**Background**

Solar installers connect several module strings in parallel. If one string shorts, the others feed current back into it and can overheat its wiring. Many combiner boxes have no fuses. Installers need an inline fuse with a locking PV connector at each end, to plug between a string's lead and the combiner cable.

**Goals**

- Protect one string at 1000 V DC. The modules have a short-circuit current of 9 A, and their label asks for a 15 A fuse.
- Interrupt faults of up to 20 kA.
- Let one person restore a string within five minutes after a fault, by hand, with the string switched off.
- Factory cost of 6 euros or less at 50,000 units a year.

**Constraints**

- One end receives a PV plug: seal step 9.2 mm across and 4.5 mm long, nose up to 8.0 mm across and 22.5 mm long, barbs 17.3 mm over both, with their holding faces 7.1 mm from the shoulder.
- The other end enters a PV receptacle: mouth 9.7 mm across and 5 mm deep, bore 8.1 mm across to 23 mm deep, two latch slots 6 to 8 mm from the axis, catches 6.9 mm in.
- The contacts are a 4 mm pin, its tip 12 mm behind the mouth, and a matching socket.
- At most 160 mm long, 25 mm across and 55 g, as it hangs in the string cable behind the modules.
- Each locked joint holds an 80 N pull (IEC 62852).
- Double insulation, with 14 mm of creepage when mated. A test finger must not reach live metal when unmated.
- IP68 when mated. Outdoor use from -40 to +50 °C, in sun and rain. Self-extinguishing materials.
- The maker is a connector factory. Its tools may have at most two moving side cores each.

# The design

**What the string asks of it**

The module label settles the rating: 15 A at 1000 V DC. In normal service the unit carries about 9 A. The hard moment is the fault. Direct current has no zero crossing, so something has to cool the arc until its voltage exceeds the supply. The mechanical load is an 80 N pull on the cable, and it must not reach the fuse or its joints.

I buy the fuse. A 10 x 38 gPV cartridge rated 15 A, 1000 V DC and 20 kA already has a sand filling and a porcelain tube, and 6 euros leaves no room to develop and certify one of our own.

**Sealed, or made to open**

A holder with a screw cap would let the installer change only the cartridge. It might fit within 25 mm, but it adds two sprung joints in the current path, a thread, and a seal that is remade by hand on a roof. A sealed unit is swapped whole through connectors that are there anyway. It costs a cartridge and a body per fault, but faults are rare, and the cost target favours fewer pieces.

The second choice is how to join the ends. Ready-made cable connectors on short leads would need two cable glands. The fuse and the two mating ends take 38 + 37.5 + 34.5 = 110 mm, which leaves 50 mm of the 160 for both glands, their crimps and some cable. I put the housings directly on the fuse instead. Their rear faces stand 68 mm apart, and the total is 37.5 + 68 + 34.5 = 140 mm.

**Closing the middle**

Two welded half-shells would leave air round the fuse, which holds heat in, and a long seam to keep tight. Moulding round the fuse avoids both. One soft shot seals well but stretches under pull. One hard shot carries the pull, but I would not trust it alone to stay tight against the housings. So there are two shots.

The first is PBT-GF30 V0, 17 mm across. It leaves 3.35 mm over the fuse caps and 2 mm over most of the housings' 13 mm spigots. Two rings on each spigot, 14.6 mm across, take the pull, and four keys between them stop rotation. Each ring offers 35 mm², so 80 N on one ring is 2.3 MPa.

The second is TPU, 2 mm thick along most of the barrel and about 1.2 mm near one end. It touches the bare spigot for 2 mm at each end and bonds there to the polycarbonate. The barrel is 21 mm across. Filling the permitted 25 mm would add about 9 g along its straight part and break the mass limit.

The first shot also loads the spigots. At 20 MPa of holding pressure, a tube 13 mm outside and 6.4 mm inside sees 2 x 20 x 42.3/(42.3 - 10.2) = 53 MPa of hoop compression. The short funnel behind the fuse cap is 7.6 mm wide and sees about 61 MPa. Between cap and funnel, half a millimetre of the 10.2 mm seat stays empty; the wall is thinner still there and relies on the cap and the ledge beside it. Polycarbonate yields near 60 MPa even when cool, so 20 MPa is too much: the moulding shop needs a lower pressure, or the spigot a thicker wall.

Each cap, 10.3 mm across, presses 4 mm deep into a 10.2 mm seat. This centres the fuse and keeps the melt out of the dry well behind it.

**Contacts that may move**

A 2.6 mm copper jumper is stud-welded to each cap and crimped into a contact. At 15 A its 5.3 mm² carries 2.8 A/mm². The crimp squeezes the wire to 2.4 mm, which gives 3.3 A/mm².

If the contacts were fixed in the housings, heat would strain the welds. Over some 43 mm from the fuse's middle, an expansion difference near 35 x 10⁻⁶ per K and 60 K make about 0.09 mm. So the contacts are fast to the fuse only, and each collar stops 0.5 mm short of the well's floor.

The pin is copper ETP. Turned from 6 mm bar, its 25 mm length would use about 700 mm³ for a blank of 320, so at this volume and price it is cold headed from wire. The socket is headed too, in copper CuCr1Zr, which stays springy when warm. It is then slit into four beams. A C-shaped spring of stainless spring steel 301 closes their mouth to 3.7 mm, and the 4 mm pin opens it again. The pin enters by 18.5 - 12 = 6.5 mm.

**The two mating ends**

Both housings are injection moulded in PC V0, because TPU bonds to it and it bends far enough for the latches. Two tool halves form the outside, with the latch windows and arms lying so that they open along the tool's line of draw. Two side cores form the rooms inside, which uses up the allowance. They also leave the male end's seal bore without a parting line.

The female nose is 7 mm across and loose in the 8.1 mm bore, so it cannot centre the seal. The step behind it does: 9.5 mm in a 9.7 mm mouth leaves 0.1 mm each side. The O-ring is a bought silicone 7 x 1.5. Stretched onto its 7.4 mm groove, its cord thins to about 1.47 mm and is pressed into 1.15 mm, a squeeze of 22 %. Pushed fully to one side it still keeps about 15 %.

Each latch arm is 5 mm wide and 11 mm long, and thins from 1.2 mm at its root to 1.1 mm at the barb. It bends 0.65 mm at the barb, 7.1 mm from its root, and the strain is at most 1.5 x 1.2 x 0.65/7.1² = 2.3 %, which polycarbonate bears in a latch that is seldom worked. Bent so far, the arm clears the floor of the partner's 2 mm slot by only about 0.05 mm, so it can't be much thicker. Barb and catch are undercut by 10 degrees, so a pull draws them together.

On the male end, the bore widens by only 0.25 degrees a side, to 8.25 mm at its throat. The narrow throat is what stops a test finger short of the pin.

**Order of assembly**

1. Weld the jumpers to the fuse.
2. Crimp on both contacts to a set overall length, and push the spring onto the socket.
3. Slide each housing over its contact and press it onto its cap, with a fork backing the cap's rim so that the weld carries nothing.
4. Mould the PBT, then the TPU.
5. Roll the O-ring into its groove, and test resistance, insulation and leakage.

**Check against the brief**

- **15 A, 1000 V DC:** to be tested. The cartridge is rated for both, but here it is buried in plastic, in air of up to 50 °C. Its 2.5 W over about 0.007 m² at 10 W/m²K warms the skin by some 36 K. At 9 A it is nearer 13 K. The cartridge runs hotter inside, so its derating has to be worked out first.
- **20 kA:** to be tested on the moulded unit. The cartridge alone is rated for it.
- **Restored in five minutes, by hand:** to be tested. The barbs lie 0.75 mm below the housing's round and must go in another 0.65 mm. Nothing shows a blown fuse, so finding it takes a continuity meter. The buyer must say if the five minutes include that; if so, the unit needs an indicator.
- **6 euros:** not costed. The bought cartridge, the headed contacts and the absence of glands serve it, but quotes are still needed.
- **Mating sizes:** met. Steps of 9.2 and 9.5 mm enter 9.7 mm mouths, noses of 8.0 and 7 mm enter 8.1 mm bores, and barbs at 7.1 mm pass catches at 6.9 mm. The latch has about 0.3 mm of axial play.
- **160 mm, 25 mm, 55 g:** sizes met, at 140 mm and 21 mm. The mass is about 50 g, but rests on an assumed 8 g cartridge, which has to be weighed.
- **80 N pull:** may be missed at 15 A in 50 °C air; to be tested, hot as well as cold. Each arm carries 40 N on 6 mm², or 7 MPa. The barb is loaded about 1.1 mm outside the middle of the arm's root, which adds up to 37 MPa of bending. Polycarbonate yields near 60 MPa when cool. In 50 °C air, with 13 K more from the fuse, it yields nearer 50 MPa, against the arm's 7 + 37 = 44 MPa, so this is the thinnest margin in the load path. At 15 A it could reach 86 °C and yield near 40 MPa, a miss: the arm needs a grade stronger when hot, or more width if the partner's slot allows. An arm 1 mm thick would see 8 + 48 = 56 MPa, which is too much when hot.
- **Double insulation:** to be tested. There is over 5 mm of solid plastic in two layers round the fuse, but the nose's wall is only about 0.9 mm and relies on the partner's sleeve for its second layer. Round the crimps a single layer, 2.9 mm at its thinnest, must be shown to count as reinforced.
- **14 mm creepage, mated:** met, with at least 18 mm along the bore to the seal.
- **Test finger:** to be tested. I expect it to stop about 10.5 mm in, with the pin at 12 mm, but tolerances could leave only a few tenths, so their sum must be worked out.
- **IP68 mated:** to be tested. Unmated, the ends are open to water. The female groove crosses the tool's parting line and must be free of flash.
- **Outdoor use, self-extinguishing:** to be tested on the finished unit. The PC and PBT are V0 grades, and the TPU is a flame-retardant outdoor grade.
- **Two side cores:** met, with one at each end of a housing.

One weakness remains in use: a joint left unlatched can part under load and draw an arc. At the male end, a partner turned by a quarter turn would slide past the housing's flat sides and go in without latching, so a round stop, 18 mm across, stands flush with the mouth. The arms of a crossed plug reach at least to their barbs, so they strike the stop 7.1 mm or more before the plug is home. The pin meets a socket placed like ours only in the last 6.5 mm. A straight plug can still be left short of its catches, and the installer has to listen for the click. The brief leaves open the outside of the receptacle at the female end, so the instructions also have the installer tug at both joints before switching the string on. Both risks stay open: the buyer has to describe that outside, and the joint needs a mark that shows it latched.

design.py (build123d, millimetres) builds the pieces and their assembly, and ends with product, the parts list, where each made piece names the folder of its shop programs. Its other words: bodies: what moves as one, the first standing still; joins: how the copies of a body hold; flexible: thin and springy; order: each copy with the way it comes from, and how far; show: about six seconds of the product at work; stands: false if it is held, hung or bolted down; set: formed after fitting; limbs: a latch, tab or flap that bends as part of its piece; yearly: how many are made in a year; spec: the ratings, loads, sizes and flows of such a product; tools: tool points with their payload.

FILE: design.py
"""Sealed inline fused PV connector, 15 A, 1000 V DC. Every piece has its axis along x."""
import math

from build123d import *


DRAFT, CORE_DRAFT, ROOT_R = 1, 0.5, 0.35

# Both housings: x runs from the rear face toward the mating end
BODY_D, FLATS, SLEEVE_D = 18.8, 11, 12
BAND_L, BASE_L = 0.9, 12
GRIP_D, GRIP_FROM, GRIP_TO = 15, 5.8, 9.5
POCKET_OUT, POCKET_R = 7.3, 0.5
POCKET_FLOOR = 2.2  # above the axis
SHORT_POCKET = [(3.6, POCKET_OUT), (3.6, 6.4), (5.2, 5.4), (10.2, 5.4), (10.2, POCKET_OUT)]
SPIGOT_D, SPIGOT_L, REAR_CONE = 13, 19, 0.1  # reaches over the fuse's cap; thick, to bear the first shot
RIB_D, RIB_ROOT, RIB_TOP, RIB_AT = 14.6, 1.8, 1.2, (-7.5, -13)  # take the pull
KEY_W = 2  # four keys between the ribs keep the housing from turning
SEAT_D, SEAT_L = 10.2, 4.5  # grips a 10x38 fuse's cap, whose round edge leads in; the cap is centred and shuts the melt out
WELL_D, WELL_FLOOR, FUNNEL_D, FUNNEL_L = 6, 10, 7.6, 1.4  # dry room for jumper and crimp

# Male housing, to the PV male interface
MALE_L = 37.5
MOUTH_D, MOUTH_L, MOUTH_LEAD_D, MOUTH_LEAD_L = 9.7, 5, 10.7, 1  # the lead-in opens wider than the O-ring
BORE_D, BORE_L, BORE_LEAD_L = 8.1, 23, 0.7  # a 45 degree cone leads the partner's nose in
BORE_DRAFT = 0.25  # on a polished core; the narrow throat stops a test finger short of the pin
SLOT_IN, SLOT_OUT, SLOT_H = 6, 8, 5.5
SLOT_LEAD = 0.5
WINDOW_FROM, WINDOW_TO = 6.9, 12  # from the mouth
WINDOW_FLOOR, WINDOW_KNEE, WINDOW_FLARE = 5.5, 6.4, 30
CATCH_OUT, CATCH_BEVEL = 8.6, 30  # the land that a barb bears on ends here, in a bevel
LONG_POCKET_L, LONG_POCKET_IN = 11.6, 4.6
PIN_GUIDE_D = 4.75
STOP_D, STOP_L, STOP_ROOT = 18, 2, 4  # at the mouth; covers the arms of a plug turned by a quarter turn

NOSE_D, NOSE_L, NOSE_R = 7, 22.5, 0.4
STEP_D, STEP_L, STEP_R = 9.5, 4.5, 0.7  # centres the O-ring in the partner's mouth within 0.1
GROOVE_W, GROOVE_AT = 2, 2.3
GROOVE_D = 7.4  # squeezes the O-ring by 22 %, and by 15 % with the step pushed to one side
ENTRY_D, ENTRY_L, ENTRY_LEAD = 4.2, 3.2, 0.35  # centres the partner's pin
CHAMBER_D, CHAMBER_REAR_D = 5.1, 5.25  # lets beams and spring spread; the nose's wall leaves its core 0.2 degrees of draft
ARM_L, ARM_T, ARM_W, ARM_OUT, ARM_SPLAY, ARM_TIP, ARM_ROOT_R = 11, 1.2, 5, 7.8, 0.15, 0.4, 0.5
ARM_NECK_T = 1.1  # at the barb, to clear the floor of the partner's slot when bent
ARM_TIP_W, ARM_LEAD = 3.5, 15  # the tips narrow to find their slots
BARB_AT, BARB_LAND, BARB_OUT = 7.1, 0.9, 8.65
BARB_HOOK = 10  # degrees of undercut on barb and catch, so that a pull draws them together
ARM_SWING = 8  # degrees that free the barb from the partner's window, with 0.3 to spare
NICK_FROM, NICK_W, NICK_FLOOR = 3.4, 3.4, 7.6
RING_ID, RING_CORD = 7, 1.5  # stretched 5 % in its groove but drawn as sold
LOCK_PULL = 80  # newtons that the two barbs hold together

# Contacts: x as in their housing. They are fast to the fuse only and slide in the housings, so heat strains neither weld nor crimp
FLOAT = 0.5  # between collar and well floor
COLLAR_D, COLLAR_L, EDGE_R = 5.8, 1.2, 0.2
CRIMP_D, CRIMP_L, CRIMP_HOLE_D, CRIMP_HOLE_L = 4.2, 7.8, 2.7, 6.5
CRIMP_FLATS, CRIMP_BORE, CRIMP_DIE_L, CRIMP_GROWTH = 3.6, 2.4, 5, 1.1  # as closed: the jumper is squeezed by 15 %
WIRE_IN = 5.8  # leaves room for the fuse's tolerance in length
PIN_D, PIN_BACK, PIN_TIP_R = 4, 12, 1  # PV male pin, set back beyond a test finger's reach
SHANK_D, SHANK_L, SHANK_LEAD = 4.6, 4.5, 0.5  # the pin's, in its guide
SOCKET_D, SOCKET_BACK = 4.8, 4  # touch-proof, and far enough forward for the partner's pin
SOCKET_BORE_D, SOCKET_BORE_L, SOCKET_LEAD_D, SOCKET_LEAD_L = 4.05, 11, 4.3, 0.3
BEAM_L, BEAM_TIP_D, BEAM_TIP_L, SLIT_W = 10.5, 4.6, 4.2, 0.4
SOCKET_MOUTH_D = 3.7  # as the spring closes the beams; the pin opens them straight again
SPRING_L, SPRING_T, SPRING_ARC, SPRING_FREE_D = 4, 0.2, 320, 4.2  # C-spring round the beams' tips: 5 N on each when mated
HOLE_POINT = 118

# Fuse 10x38 to IEC 60269-6, and its jumpers of 10 AWG
FUSE_L, CAP_D, CAP_L, CAP_R, TUBE_D = 38, 10.3, 10, 0.8, 9.5
WIRE_D, HEAD_D, HEAD_L, BELL_L = 2.6, 4, 1, 0.3
PIP_D, PIP_L = 0.6, 0.6  # strikes the weld's arc and melts away

# Mouldings: x from the middle of the fuse
SPAN = 68  # between the housings' rear faces
BARREL_D, BARREL_L, BARREL_AT, TAPER_L, TAPER_R = 21, 51, -1.5, 5, 3
LAND_D, CUFF_D, CUFF_L = 18.8, 19.2, 1.5
PANEL_AT, PANEL_L, PANEL_W, PANEL_R = -6.5, 29.5, 12, 2.5
PANEL_BAR_AT, PANEL_BAR_W = -5.3, 0.5
DATE_AT, DATE_D, DATE_HUB_D, FIELD_DEPTH = 12.8, 8.4, 4.4, 0.3
UNDER_D, UNDER_END_D, UNDER_TAPER_L, NECK_L = 17, 15.4, 5, 2

CORE_SLOPE = math.tan(math.radians(CORE_DRAFT))
HOOK_SLOPE = math.tan(math.radians(BARB_HOOK))
POINT_SLOPE = 0.5 / math.tan(math.radians(HOLE_POINT / 2))
BORE_FLOOR = MALE_L - BORE_L
NOSE_END = BASE_L + NOSE_L
COLLAR_END = WELL_FLOOR - FLOAT
COLLAR_AT = COLLAR_END - COLLAR_L
CRIMP_END = COLLAR_AT - CRIMP_L
SHANK_END = COLLAR_END + SHANK_L
PIN_END = MALE_L - PIN_BACK
SOCKET_END = NOSE_END - SOCKET_BACK
BEAM_ROOT = SOCKET_END - BEAM_L
SPRING_AT = SOCKET_END - BEAM_TIP_L
CLOSING = (SOCKET_BORE_D - SOCKET_MOUTH_D) / (BEAM_L - SOCKET_LEAD_L)  # diameter that the beams lose in each mm
SPRING_D = BEAM_TIP_D - CLOSING * (SPRING_AT + SPRING_L / 2 - BEAM_ROOT)
AXIS_Z = BARREL_D / 2

LEFT = Pos(-SPAN / 2, 0, 0) * Rot(0, 0, 180)
RIGHT = Pos(SPAN / 2, 0, 0)
CAP_ENDS = [Rot(0, 0, turn) * Pos(FUSE_L / 2, 0, 0) for turn in (180, 0)]


def round_body(stations):
    """A solid about x through the stations (x, diameter); a third figure rounds that corner."""
    with BuildPart() as body:
        with BuildSketch() as section:
            Polygon((stations[0][0], 0), *[(x, d / 2) for x, d, *_ in stations if d], (stations[-1][0], 0), align=None)
            for x, d, *radius in stations:
                if radius:
                    fillet(section.vertices().sort_by_distance((x, d / 2, 0))[0], *radius)
        revolve(axis=Axis.X)
    return body.part


def pockets(outline):
    """Four drafted coring pockets: one each side of the axis, in both flats."""
    with BuildPart() as cut:
        with BuildSketch(Plane.XY.offset(FLATS / 2)) as plan:
            Polygon(*outline, align=None)
            fillet(plan.vertices(), POCKET_R)
        extrude(amount=FLATS / 2 - POCKET_FLOOR, dir=(0, 0, -1), taper=DRAFT)
        fillet(cut.edges().group_by(Axis.Z)[0], ROOT_R)
        mirror(about=Plane.XZ)
        mirror(about=Plane.XY)
    return cut.part


def housing_blank():
    """What both housings share: body with flats, waisted grip, sleeve, and spigot with ribs and keys."""
    with BuildPart() as blank:
        add(round_body([(BAND_L, BODY_D), (MALE_L, BODY_D)]))
        Box(2 * MALE_L, 2 * BODY_D, FLATS, mode=Mode.INTERSECT)
        add(round_body([(-SPIGOT_L, SPIGOT_D), (-REAR_CONE, SPIGOT_D, ROOT_R), (0, BODY_D), (BAND_L, BODY_D),
                        (GRIP_FROM, GRIP_D), (GRIP_TO, GRIP_D), (BASE_L, SLEEVE_D), (MALE_L, SLEEVE_D)]))
        with Locations(*[(x, 0, 0) for x in RIB_AT]):
            add(round_body([(-RIB_ROOT / 2, SPIGOT_D), (-RIB_TOP / 2, RIB_D), (RIB_TOP / 2, RIB_D), (RIB_ROOT / 2, SPIGOT_D)]))
        with BuildSketch(Plane.YZ.offset(RIB_AT[1])):
            Rectangle(BODY_D, KEY_W)
            Rectangle(KEY_W, BODY_D)
            Circle(RIB_D / 2, mode=Mode.INTERSECT)
        extrude(amount=RIB_AT[0] - RIB_AT[1])
        add(pockets(SHORT_POCKET), mode=Mode.SUBTRACT)
    return blank.part


def rear_well(guide_d):
    """Stations of a housing's rear room: the fuse cap's seat, a funnel, the well, and the lead-in of the contact's guide."""
    ledge = SEAT_L - SPIGOT_L
    throat = ledge + FUNNEL_L
    return [(-SPIGOT_L, SEAT_D), (ledge, SEAT_D, ROOT_R), (ledge, FUNNEL_D),
            (throat, WELL_D + 2 * (WELL_FLOOR - throat) * CORE_SLOPE), (WELL_FLOOR, WELL_D),
            (WELL_FLOOR, guide_d + EDGE_R), (WELL_FLOOR + EDGE_R, guide_d)]


def male_rooms():
    """The rear well with the pin's guide; the mouth and bore with both latch slots."""
    step = MALE_L - MOUTH_L
    throat = step - BORE_LEAD_L
    throat_d = BORE_D + 2 * (throat - BORE_FLOOR) * math.tan(math.radians(BORE_DRAFT))
    slot_w = SLOT_OUT - SLOT_IN + 2 * WINDOW_FROM * CORE_SLOPE
    rear = round_body([*rear_well(PIN_GUIDE_D), (BORE_FLOOR, PIN_GUIDE_D)])
    with BuildPart() as front:
        with BuildSketch(Plane.YZ.offset(MALE_L)):
            with GridLocations(SLOT_IN + SLOT_OUT, 0, 2, 1):
                Rectangle(slot_w, SLOT_H)
        extrude(amount=-(WINDOW_FROM + WINDOW_TO) / 2, taper=CORE_DRAFT)
        # the slots' mouths are chamfered, but for the side toward the seal
        with BuildSketch(Plane.YZ.offset(MALE_L)):
            with GridLocations(SLOT_IN + SLOT_OUT + 1.5 * SLOT_LEAD, 0, 2, 1):
                RectangleRounded(slot_w + SLOT_LEAD / 2, SLOT_H + 2 * SLOT_LEAD, 2 * SLOT_LEAD)
        extrude(amount=-1.5 * SLOT_LEAD, taper=45)
        add(round_body([(BORE_FLOOR, BORE_D), (throat, throat_d), (step, MOUTH_D),
                        (MALE_L - MOUTH_LEAD_L, MOUTH_D), (MALE_L, MOUTH_LEAD_D)]))
    return rear, front.part


def make_male_housing():
    near, far, out = MALE_L - WINDOW_FROM, MALE_L - WINDOW_TO, BARREL_D / 2
    flare = (out - WINDOW_KNEE) * math.tan(math.radians(WINDOW_FLARE))
    catch = near + (CATCH_OUT - SLOT_OUT) * HOOK_SLOPE
    bevel = (out - CATCH_OUT) / math.tan(math.radians(CATCH_BEVEL))
    pocket_to = BASE_L + LONG_POCKET_L
    with BuildPart() as housing:
        add(housing_blank())
        add(pockets([(BASE_L, POCKET_OUT), (BASE_L, LONG_POCKET_IN), (pocket_to, LONG_POCKET_IN), (pocket_to, POCKET_OUT)]), mode=Mode.SUBTRACT)
        # round stop that the arms of a crossed plug strike before the contacts touch
        add(round_body([(MALE_L - STOP_ROOT, FLATS), (MALE_L - STOP_L, STOP_D), (MALE_L, STOP_D)]))
        # latch windows: the partner's barbs bear on a land of the near wall, outside the slot
        with BuildSketch():
            Polygon((far, WINDOW_FLOOR), (near, WINDOW_FLOOR), (near, SLOT_OUT), (catch, CATCH_OUT), (catch + bevel, out),
                    (far - flare, out), (far, WINDOW_KNEE), align=None)
            mirror(about=Plane.XZ)
        extrude(amount=FLATS, both=True, taper=-CORE_DRAFT, mode=Mode.SUBTRACT)
        add(male_rooms(), mode=Mode.SUBTRACT)
    return housing.part


def female_rooms():
    """The rear well with the socket's chamber; the entry for the partner's pin."""
    lip = NOSE_END - ENTRY_L
    rear = round_body([*rear_well(CHAMBER_REAR_D), (lip, CHAMBER_D)])
    front = round_body([(lip, ENTRY_D), (NOSE_END - ENTRY_LEAD, ENTRY_D), (NOSE_END, ENTRY_D + 2 * ENTRY_LEAD)])
    return rear, front


def make_female_housing():
    root, barb, tip, step = BASE_L - ARM_TIP, BASE_L + BARB_AT, BASE_L + ARM_L, BASE_L + STEP_L
    groove_from, groove_to = (BASE_L + GROOVE_AT + side * GROOVE_W / 2 for side in (-1, 1))
    root_in, tip_in, neck_out = ARM_OUT - ARM_T, ARM_OUT - ARM_NECK_T + ARM_SPLAY, ARM_OUT + ARM_SPLAY
    hook = (BARB_OUT - neck_out) * HOOK_SLOPE
    wedge = ARM_TIP_W / 2 + (tip - root) * math.tan(math.radians(ARM_LEAD))
    # latch arms: a shallow ramp leads in, a hooked shoulder holds
    with BuildPart() as arms:
        with BuildSketch():
            Polygon((root, root_in), (barb + BARB_LAND, tip_in), (tip, tip_in + ARM_TIP), (tip, tip_in + 2 * ARM_TIP),
                    (barb + BARB_LAND, BARB_OUT), (barb, BARB_OUT), (barb + hook, neck_out), (root, ARM_OUT), align=None)
            mirror(about=Plane.XZ)
        extrude(amount=ARM_W / 2, both=True, taper=CORE_DRAFT)
        with BuildSketch(Plane.XZ):
            Polygon((root, -wedge), (tip, -ARM_TIP_W / 2), (tip, ARM_TIP_W / 2), (root, wedge), align=None)
        extrude(amount=BODY_D, both=True, mode=Mode.INTERSECT)
    with BuildPart() as housing:
        add(housing_blank())
        # the shoulder is drafted both ways from the parting
        with BuildSketch(Plane.XY.shift_origin((BASE_L, 0, 0))):
            Rectangle(MALE_L, 2 * BODY_D, align=(Align.MAX, Align.CENTER))
        extrude(amount=BODY_D, both=True, taper=CORE_DRAFT, mode=Mode.INTERSECT)
        # seal step with its groove, and the nose
        add(round_body([(root, STEP_D), (groove_from, STEP_D), (groove_from, GROOVE_D, EDGE_R), (groove_to, GROOVE_D, EDGE_R),
                        (groove_to, STEP_D), (step, STEP_D, STEP_R), (step, NOSE_D, EDGE_R), (NOSE_END, NOSE_D, NOSE_R)]))
        add(arms.part)
        roots = housing.edges(Select.NEW).filter_by(lambda edge: abs(edge.center().X - BASE_L) < EDGE_R and abs(edge.center().Z) < ARM_W / 3)
        fillet(roots, ARM_ROOT_R)
        # small flat let into the grip's cone
        with BuildSketch(Plane((NICK_FROM, 0, NICK_FLOOR))):
            Rectangle(GRIP_FROM, NICK_W, align=(Align.MIN, Align.CENTER))
        extrude(amount=BODY_D / 2 - NICK_FLOOR, taper=-DRAFT, mode=Mode.SUBTRACT)
        add(female_rooms(), mode=Mode.SUBTRACT)
    return housing.part


def contact_tail(shank_d):
    """Stations that both contacts share: crimp barrel and collar."""
    bottom = CRIMP_END + CRIMP_HOLE_L
    return [(bottom + CRIMP_HOLE_D * POINT_SLOPE, 0), (bottom, CRIMP_HOLE_D), (CRIMP_END, CRIMP_HOLE_D), (CRIMP_END, CRIMP_D, EDGE_R),
            (COLLAR_AT, CRIMP_D, EDGE_R), (COLLAR_AT, COLLAR_D, EDGE_R), (COLLAR_END, COLLAR_D), (COLLAR_END, shank_d, EDGE_R)]


def crimped(blank):
    """A contact after the hexagon die has closed its barrel on the jumper."""
    with BuildPart() as contact:
        add(blank)
        split(bisect_by=Plane.YZ.offset(CRIMP_END + CRIMP_DIE_L))
        with BuildSketch(Plane.YZ.offset(CRIMP_END - CRIMP_GROWTH)):
            RegularPolygon(CRIMP_FLATS / 2, 6, major_radius=False)
            Circle(CRIMP_BORE / 2, mode=Mode.SUBTRACT)
        extrude(amount=CRIMP_DIE_L + CRIMP_GROWTH)
    return contact.part


def pin_blank():
    return round_body([*contact_tail(SHANK_D), (SHANK_END, SHANK_D), (SHANK_END + SHANK_LEAD, PIN_D), (PIN_END, PIN_D, PIN_TIP_R)])


def make_pin_contact():
    return crimped(pin_blank())


def socket_front():
    """Stations of the socket's straight tube: out along the beams, over the spring's seat, and back down the bore."""
    bottom = SOCKET_END - SOCKET_BORE_L
    return [(BEAM_ROOT, SOCKET_D), (SPRING_AT - EDGE_R, SOCKET_D), (SPRING_AT, BEAM_TIP_D), (SOCKET_END, BEAM_TIP_D),
            (SOCKET_END, SOCKET_LEAD_D), (SOCKET_END - SOCKET_LEAD_L, SOCKET_BORE_D), (BEAM_ROOT, SOCKET_BORE_D),
            (bottom, SOCKET_BORE_D), (bottom - SOCKET_BORE_D * POINT_SLOPE, 0)]


def socket_blank(closing=0):
    with BuildPart() as socket:
        add(round_body([*contact_tail(SOCKET_D), *[(x, d - closing * max(x - BEAM_ROOT, 0)) for x, d in socket_front()]]))
        with BuildSketch(Plane.YZ.offset(BEAM_ROOT)):
            Rectangle(COLLAR_D, SLIT_W)
            Rectangle(SLIT_W, COLLAR_D)
        extrude(amount=BEAM_L, mode=Mode.SUBTRACT)
    return socket.part


def make_socket_contact():
    return crimped(socket_blank(CLOSING))


def make_contact_spring():
    """As it sits on the closed beams, with its gap upward."""
    with BuildPart() as spring:
        with BuildSketch(Plane.XZ.rotated((-SPRING_ARC / 2, 0, 0))):
            with Locations((0, -SPRING_D / 2)):
                Rectangle(SPRING_L, SPRING_T, align=(Align.MIN, Align.MAX))
        revolve(axis=Axis.X, revolution_arc=SPRING_ARC)
    return spring.part


def make_jumper():
    """As welded and crimped: the pip has melted away, and the barrel has necked the wire."""
    barrel = (SPAN - FUSE_L) / 2 + CRIMP_END
    neck_from, neck_to = barrel - CRIMP_GROWTH, barrel + CRIMP_DIE_L
    return round_body([(0, HEAD_D, EDGE_R), (HEAD_L, HEAD_D, EDGE_R), (HEAD_L, WIRE_D, EDGE_R), (neck_from - BELL_L, WIRE_D),
                       (neck_from, CRIMP_BORE), (neck_to, CRIMP_BORE), (neck_to + BELL_L, WIRE_D), (barrel + WIRE_IN, WIRE_D)])


def make_fuse():
    end, cap = FUSE_L / 2, FUSE_L / 2 - CAP_L
    return round_body([(-end, CAP_D, CAP_R), (-cap, CAP_D), (-cap, TUBE_D), (cap, TUBE_D), (cap, CAP_D), (end, CAP_D, CAP_R)])


def make_o_ring():
    with BuildPart() as ring:
        Torus((RING_ID + RING_CORD) / 2, RING_CORD / 2)
    return ring.part


def housings():
    return [LEFT * make_male_housing(), RIGHT * make_female_housing()]


def conductors():
    return [make_fuse(), *[end * make_jumper() for end in CAP_ENDS], LEFT * make_pin_contact(), RIGHT * make_socket_contact()]


def undermould_outside():
    end = SPAN / 2 - NECK_L
    return round_body([(-end, UNDER_END_D, EDGE_R), (UNDER_TAPER_L - end, UNDER_D), (end - UNDER_TAPER_L, UNDER_D), (end, UNDER_END_D, EDGE_R)])


def make_undermould():
    with BuildPart() as under:
        add(undermould_outside())
        # the caps keep it out of the housings
        add([LEFT * housing_blank(), RIGHT * housing_blank(), make_fuse()], mode=Mode.SUBTRACT)
    return under.part


def overmould_outside():
    left, right, end = BARREL_AT - BARREL_L / 2, BARREL_AT + BARREL_L / 2, SPAN / 2
    with BuildPart() as barrel:
        add(round_body([(-end, CUFF_D), (CUFF_L - end, CUFF_D), (CUFF_L - end, LAND_D), (left - TAPER_L, LAND_D, TAPER_R), (left, BARREL_D),
                        (right, BARREL_D), (right + TAPER_L, LAND_D, TAPER_R), (end - CUFF_L, LAND_D), (end - CUFF_L, CUFF_D), (end, CUFF_D)]))
        # sunken rating panel in two fields, and round date field with its hub
        with BuildPart(mode=Mode.SUBTRACT):
            with BuildSketch():
                with Locations((PANEL_AT, 0)):
                    RectangleRounded(PANEL_L, PANEL_W, PANEL_R)
                with Locations((PANEL_BAR_AT, 0)):
                    Rectangle(PANEL_BAR_W, PANEL_W, mode=Mode.SUBTRACT)
                with Locations((DATE_AT, 0)):
                    Circle(DATE_D / 2)
                    Circle(DATE_HUB_D / 2, mode=Mode.SUBTRACT)
            extrude(amount=BARREL_D)
            Cylinder(BARREL_D / 2 - FIELD_DEPTH, SPAN, rotation=(0, 90, 0), mode=Mode.SUBTRACT)
    return barrel.part


def make_overmould():
    with BuildPart() as over:
        add(overmould_outside())
        add([undermould_outside(), LEFT * housing_blank(), RIGHT * housing_blank()], mode=Mode.SUBTRACT)
    return over.part


if __name__ == "__main__":
    axis = Pos(0, 0, AXIS_Z)
    jumper = make_jumper()
    assembly = Compound(children=[
        axis * make_overmould(),  # Overmould-1
        axis * make_undermould(),  # Undermould-1
        axis * LEFT * make_male_housing(),  # Male housing-1
        axis * RIGHT * make_female_housing(),  # Female housing-1
        axis * LEFT * make_pin_contact(),  # Pin contact-1
        axis * RIGHT * make_socket_contact(),  # Socket contact-1
        axis * RIGHT * Pos(SPRING_AT, 0, 0) * make_contact_spring(),  # Contact spring-1
        *[axis * end * jumper for end in CAP_ENDS],  # Jumper
        axis * make_fuse(),  # Fuse-1
        axis * RIGHT * Pos(BASE_L + GROOVE_AT, 0, 0) * Rot(0, 90, 0) * make_o_ring(),  # O-ring-1
    ])

LATCHES = {"near latch": -1, "far latch": 1}
product = {
    "name": "Inline fused PV connector, 15 A, 1000 V DC",
    "yearly": 50000,
    "pieces": {
        "Overmould": {"folder": "overmould", "material": "TPU", "finish": "black plastic"},  # a flame-retardant outdoor grade
        "Undermould": {"folder": "undermould", "material": "PBT-GF30 V0", "finish": "black plastic"},
        "Male housing": {"folder": "male_housing", "material": "PC V0", "finish": "black plastic"},
        "Female housing": {"folder": "female_housing", "material": "PC V0", "finish": "black plastic"},
        "Pin contact": {"folder": "pin_contact", "material": "copper ETP", "finish": "tin", "set": True},
        "Socket contact": {"folder": "socket_contact", "material": "copper CuCr1Zr", "finish": "tin", "set": True},
        "Contact spring": {"folder": "contact_spring", "material": "stainless spring steel 301", "finish": "stainless steel", "flexible": True},
        "Jumper": {"folder": "jumper", "material": "copper ETP", "finish": "copper", "set": True},
        # silver strip in quartz sand in a porcelain tube; material and finish are those of its caps
        "Fuse": {"bought": "cartridge fuse 10x38 gPV 15 A 1000 V DC 20 kA, 2.5 W", "material": "copper", "finish": "tin", "grams": 8},
        "O-ring": {"bought": f"ORING {RING_ID}x{RING_CORD}", "material": "silicone", "finish": "black rubber"},
    },
    "bodies": {"connector": ["Overmould-1"]},
    "joins": [
        ["Jumper-1", "Fuse-1", "weld"], ["Jumper-2", "Fuse-1", "weld"],  # capacitor-discharge stud welds, in a jig that centres cap and wire
        ["Pin contact-1", "Jumper-1", "crimp"], ["Socket contact-1", "Jumper-2", "crimp"],
        ["Contact spring-1", "Socket contact-1", "clamp"],
        ["Fuse-1", "Male housing-1", "press"], ["Fuse-1", "Female housing-1", "press"],
        *[["Undermould-1", copy, "overmould"] for copy in ("Fuse-1", "Male housing-1", "Female housing-1")],
        *[["Overmould-1", copy, "overmould"] for copy in ("Undermould-1", "Male housing-1", "Female housing-1")],
    ],
    "limbs": [{"name": name, "of": "Female housing-1",
               "box": [[BASE_L, min(side * SLOT_IN, side * BODY_D / 2), -ARM_W], [NOSE_END, max(side * SLOT_IN, side * BODY_D / 2), ARM_W]],
               "at": [SPAN / 2 + BASE_L, side * (ARM_OUT - ARM_T / 2), AXIS_Z], "axis": [0, 0, -side], "range": [0, ARM_SWING]}
              for name, side in LATCHES.items()],
    "order": [
        {"put": ["Fuse-1"]},
        {"put": ["Jumper-1"], "from": [-1, 0, 0], "travel": 10},
        {"put": ["Jumper-2"], "from": [1, 0, 0], "travel": 10},
        {"put": ["Pin contact-1"], "from": [-1, 0, 0], "travel": 15},
        {"put": ["Socket contact-1"], "from": [1, 0, 0], "travel": 15},
        {"put": ["Contact spring-1"], "from": [1, 0, 0], "travel": 10},
        # each housing slides freely over its contact, and is pushed onto a cap that a fork backs by its rim
        {"put": ["Male housing-1"], "from": [-1, 0, 0], "travel": 55},
        {"put": ["Female housing-1"], "from": [1, 0, 0], "travel": 55},
        {"put": ["Undermould-1"], "from": [-1, 0, 0], "travel": 105},
        {"put": ["Overmould-1"], "from": [-1, 0, 0], "travel": 105},
        {"put": ["O-ring-1"], "from": [1, 0, 0], "travel": 25},
    ],
    "show": [{"move": dict.fromkeys(LATCHES, swing), "seconds": seconds}
             for swing, seconds in ((ARM_SWING, 2), (0, 0.5), (ARM_SWING, 2), (0, 1.5))],
    "stands": False,
    "spec": {
        "mates": [["Male housing-1", "PV male", [-SPAN / 2 - MALE_L, 0, AXIS_Z], [-1, 0, 0]],
                  ["Female housing-1", "PV female", [SPAN / 2 + BASE_L, 0, AXIS_Z], [-1, 0, 0]]],
        # the unit is replaced whole: both latches are pinched, then the partner's two at the male end
        "swap": {"pull": [-1, 0, 0], "grip": "Overmould-1", "release": "near latch", "live": False, "tools": False},
        "volts": 1000, "amps": 15, "hz": 0, "ka": 20, "watts_lost": 2.5, "ip": 68,  # direct current; sealed only with both ends mated
        "loads": [{"on": "Female housing-1", "newtons": LOCK_PULL / 2, "way": [1, 0, 0], "at": [SPAN / 2 + BASE_L + BARB_AT, side * SLOT_OUT, AXIS_Z]}
                  for side in LATCHES.values()],
        "size": [140, 21, 21], "grams": 50,
    },
}
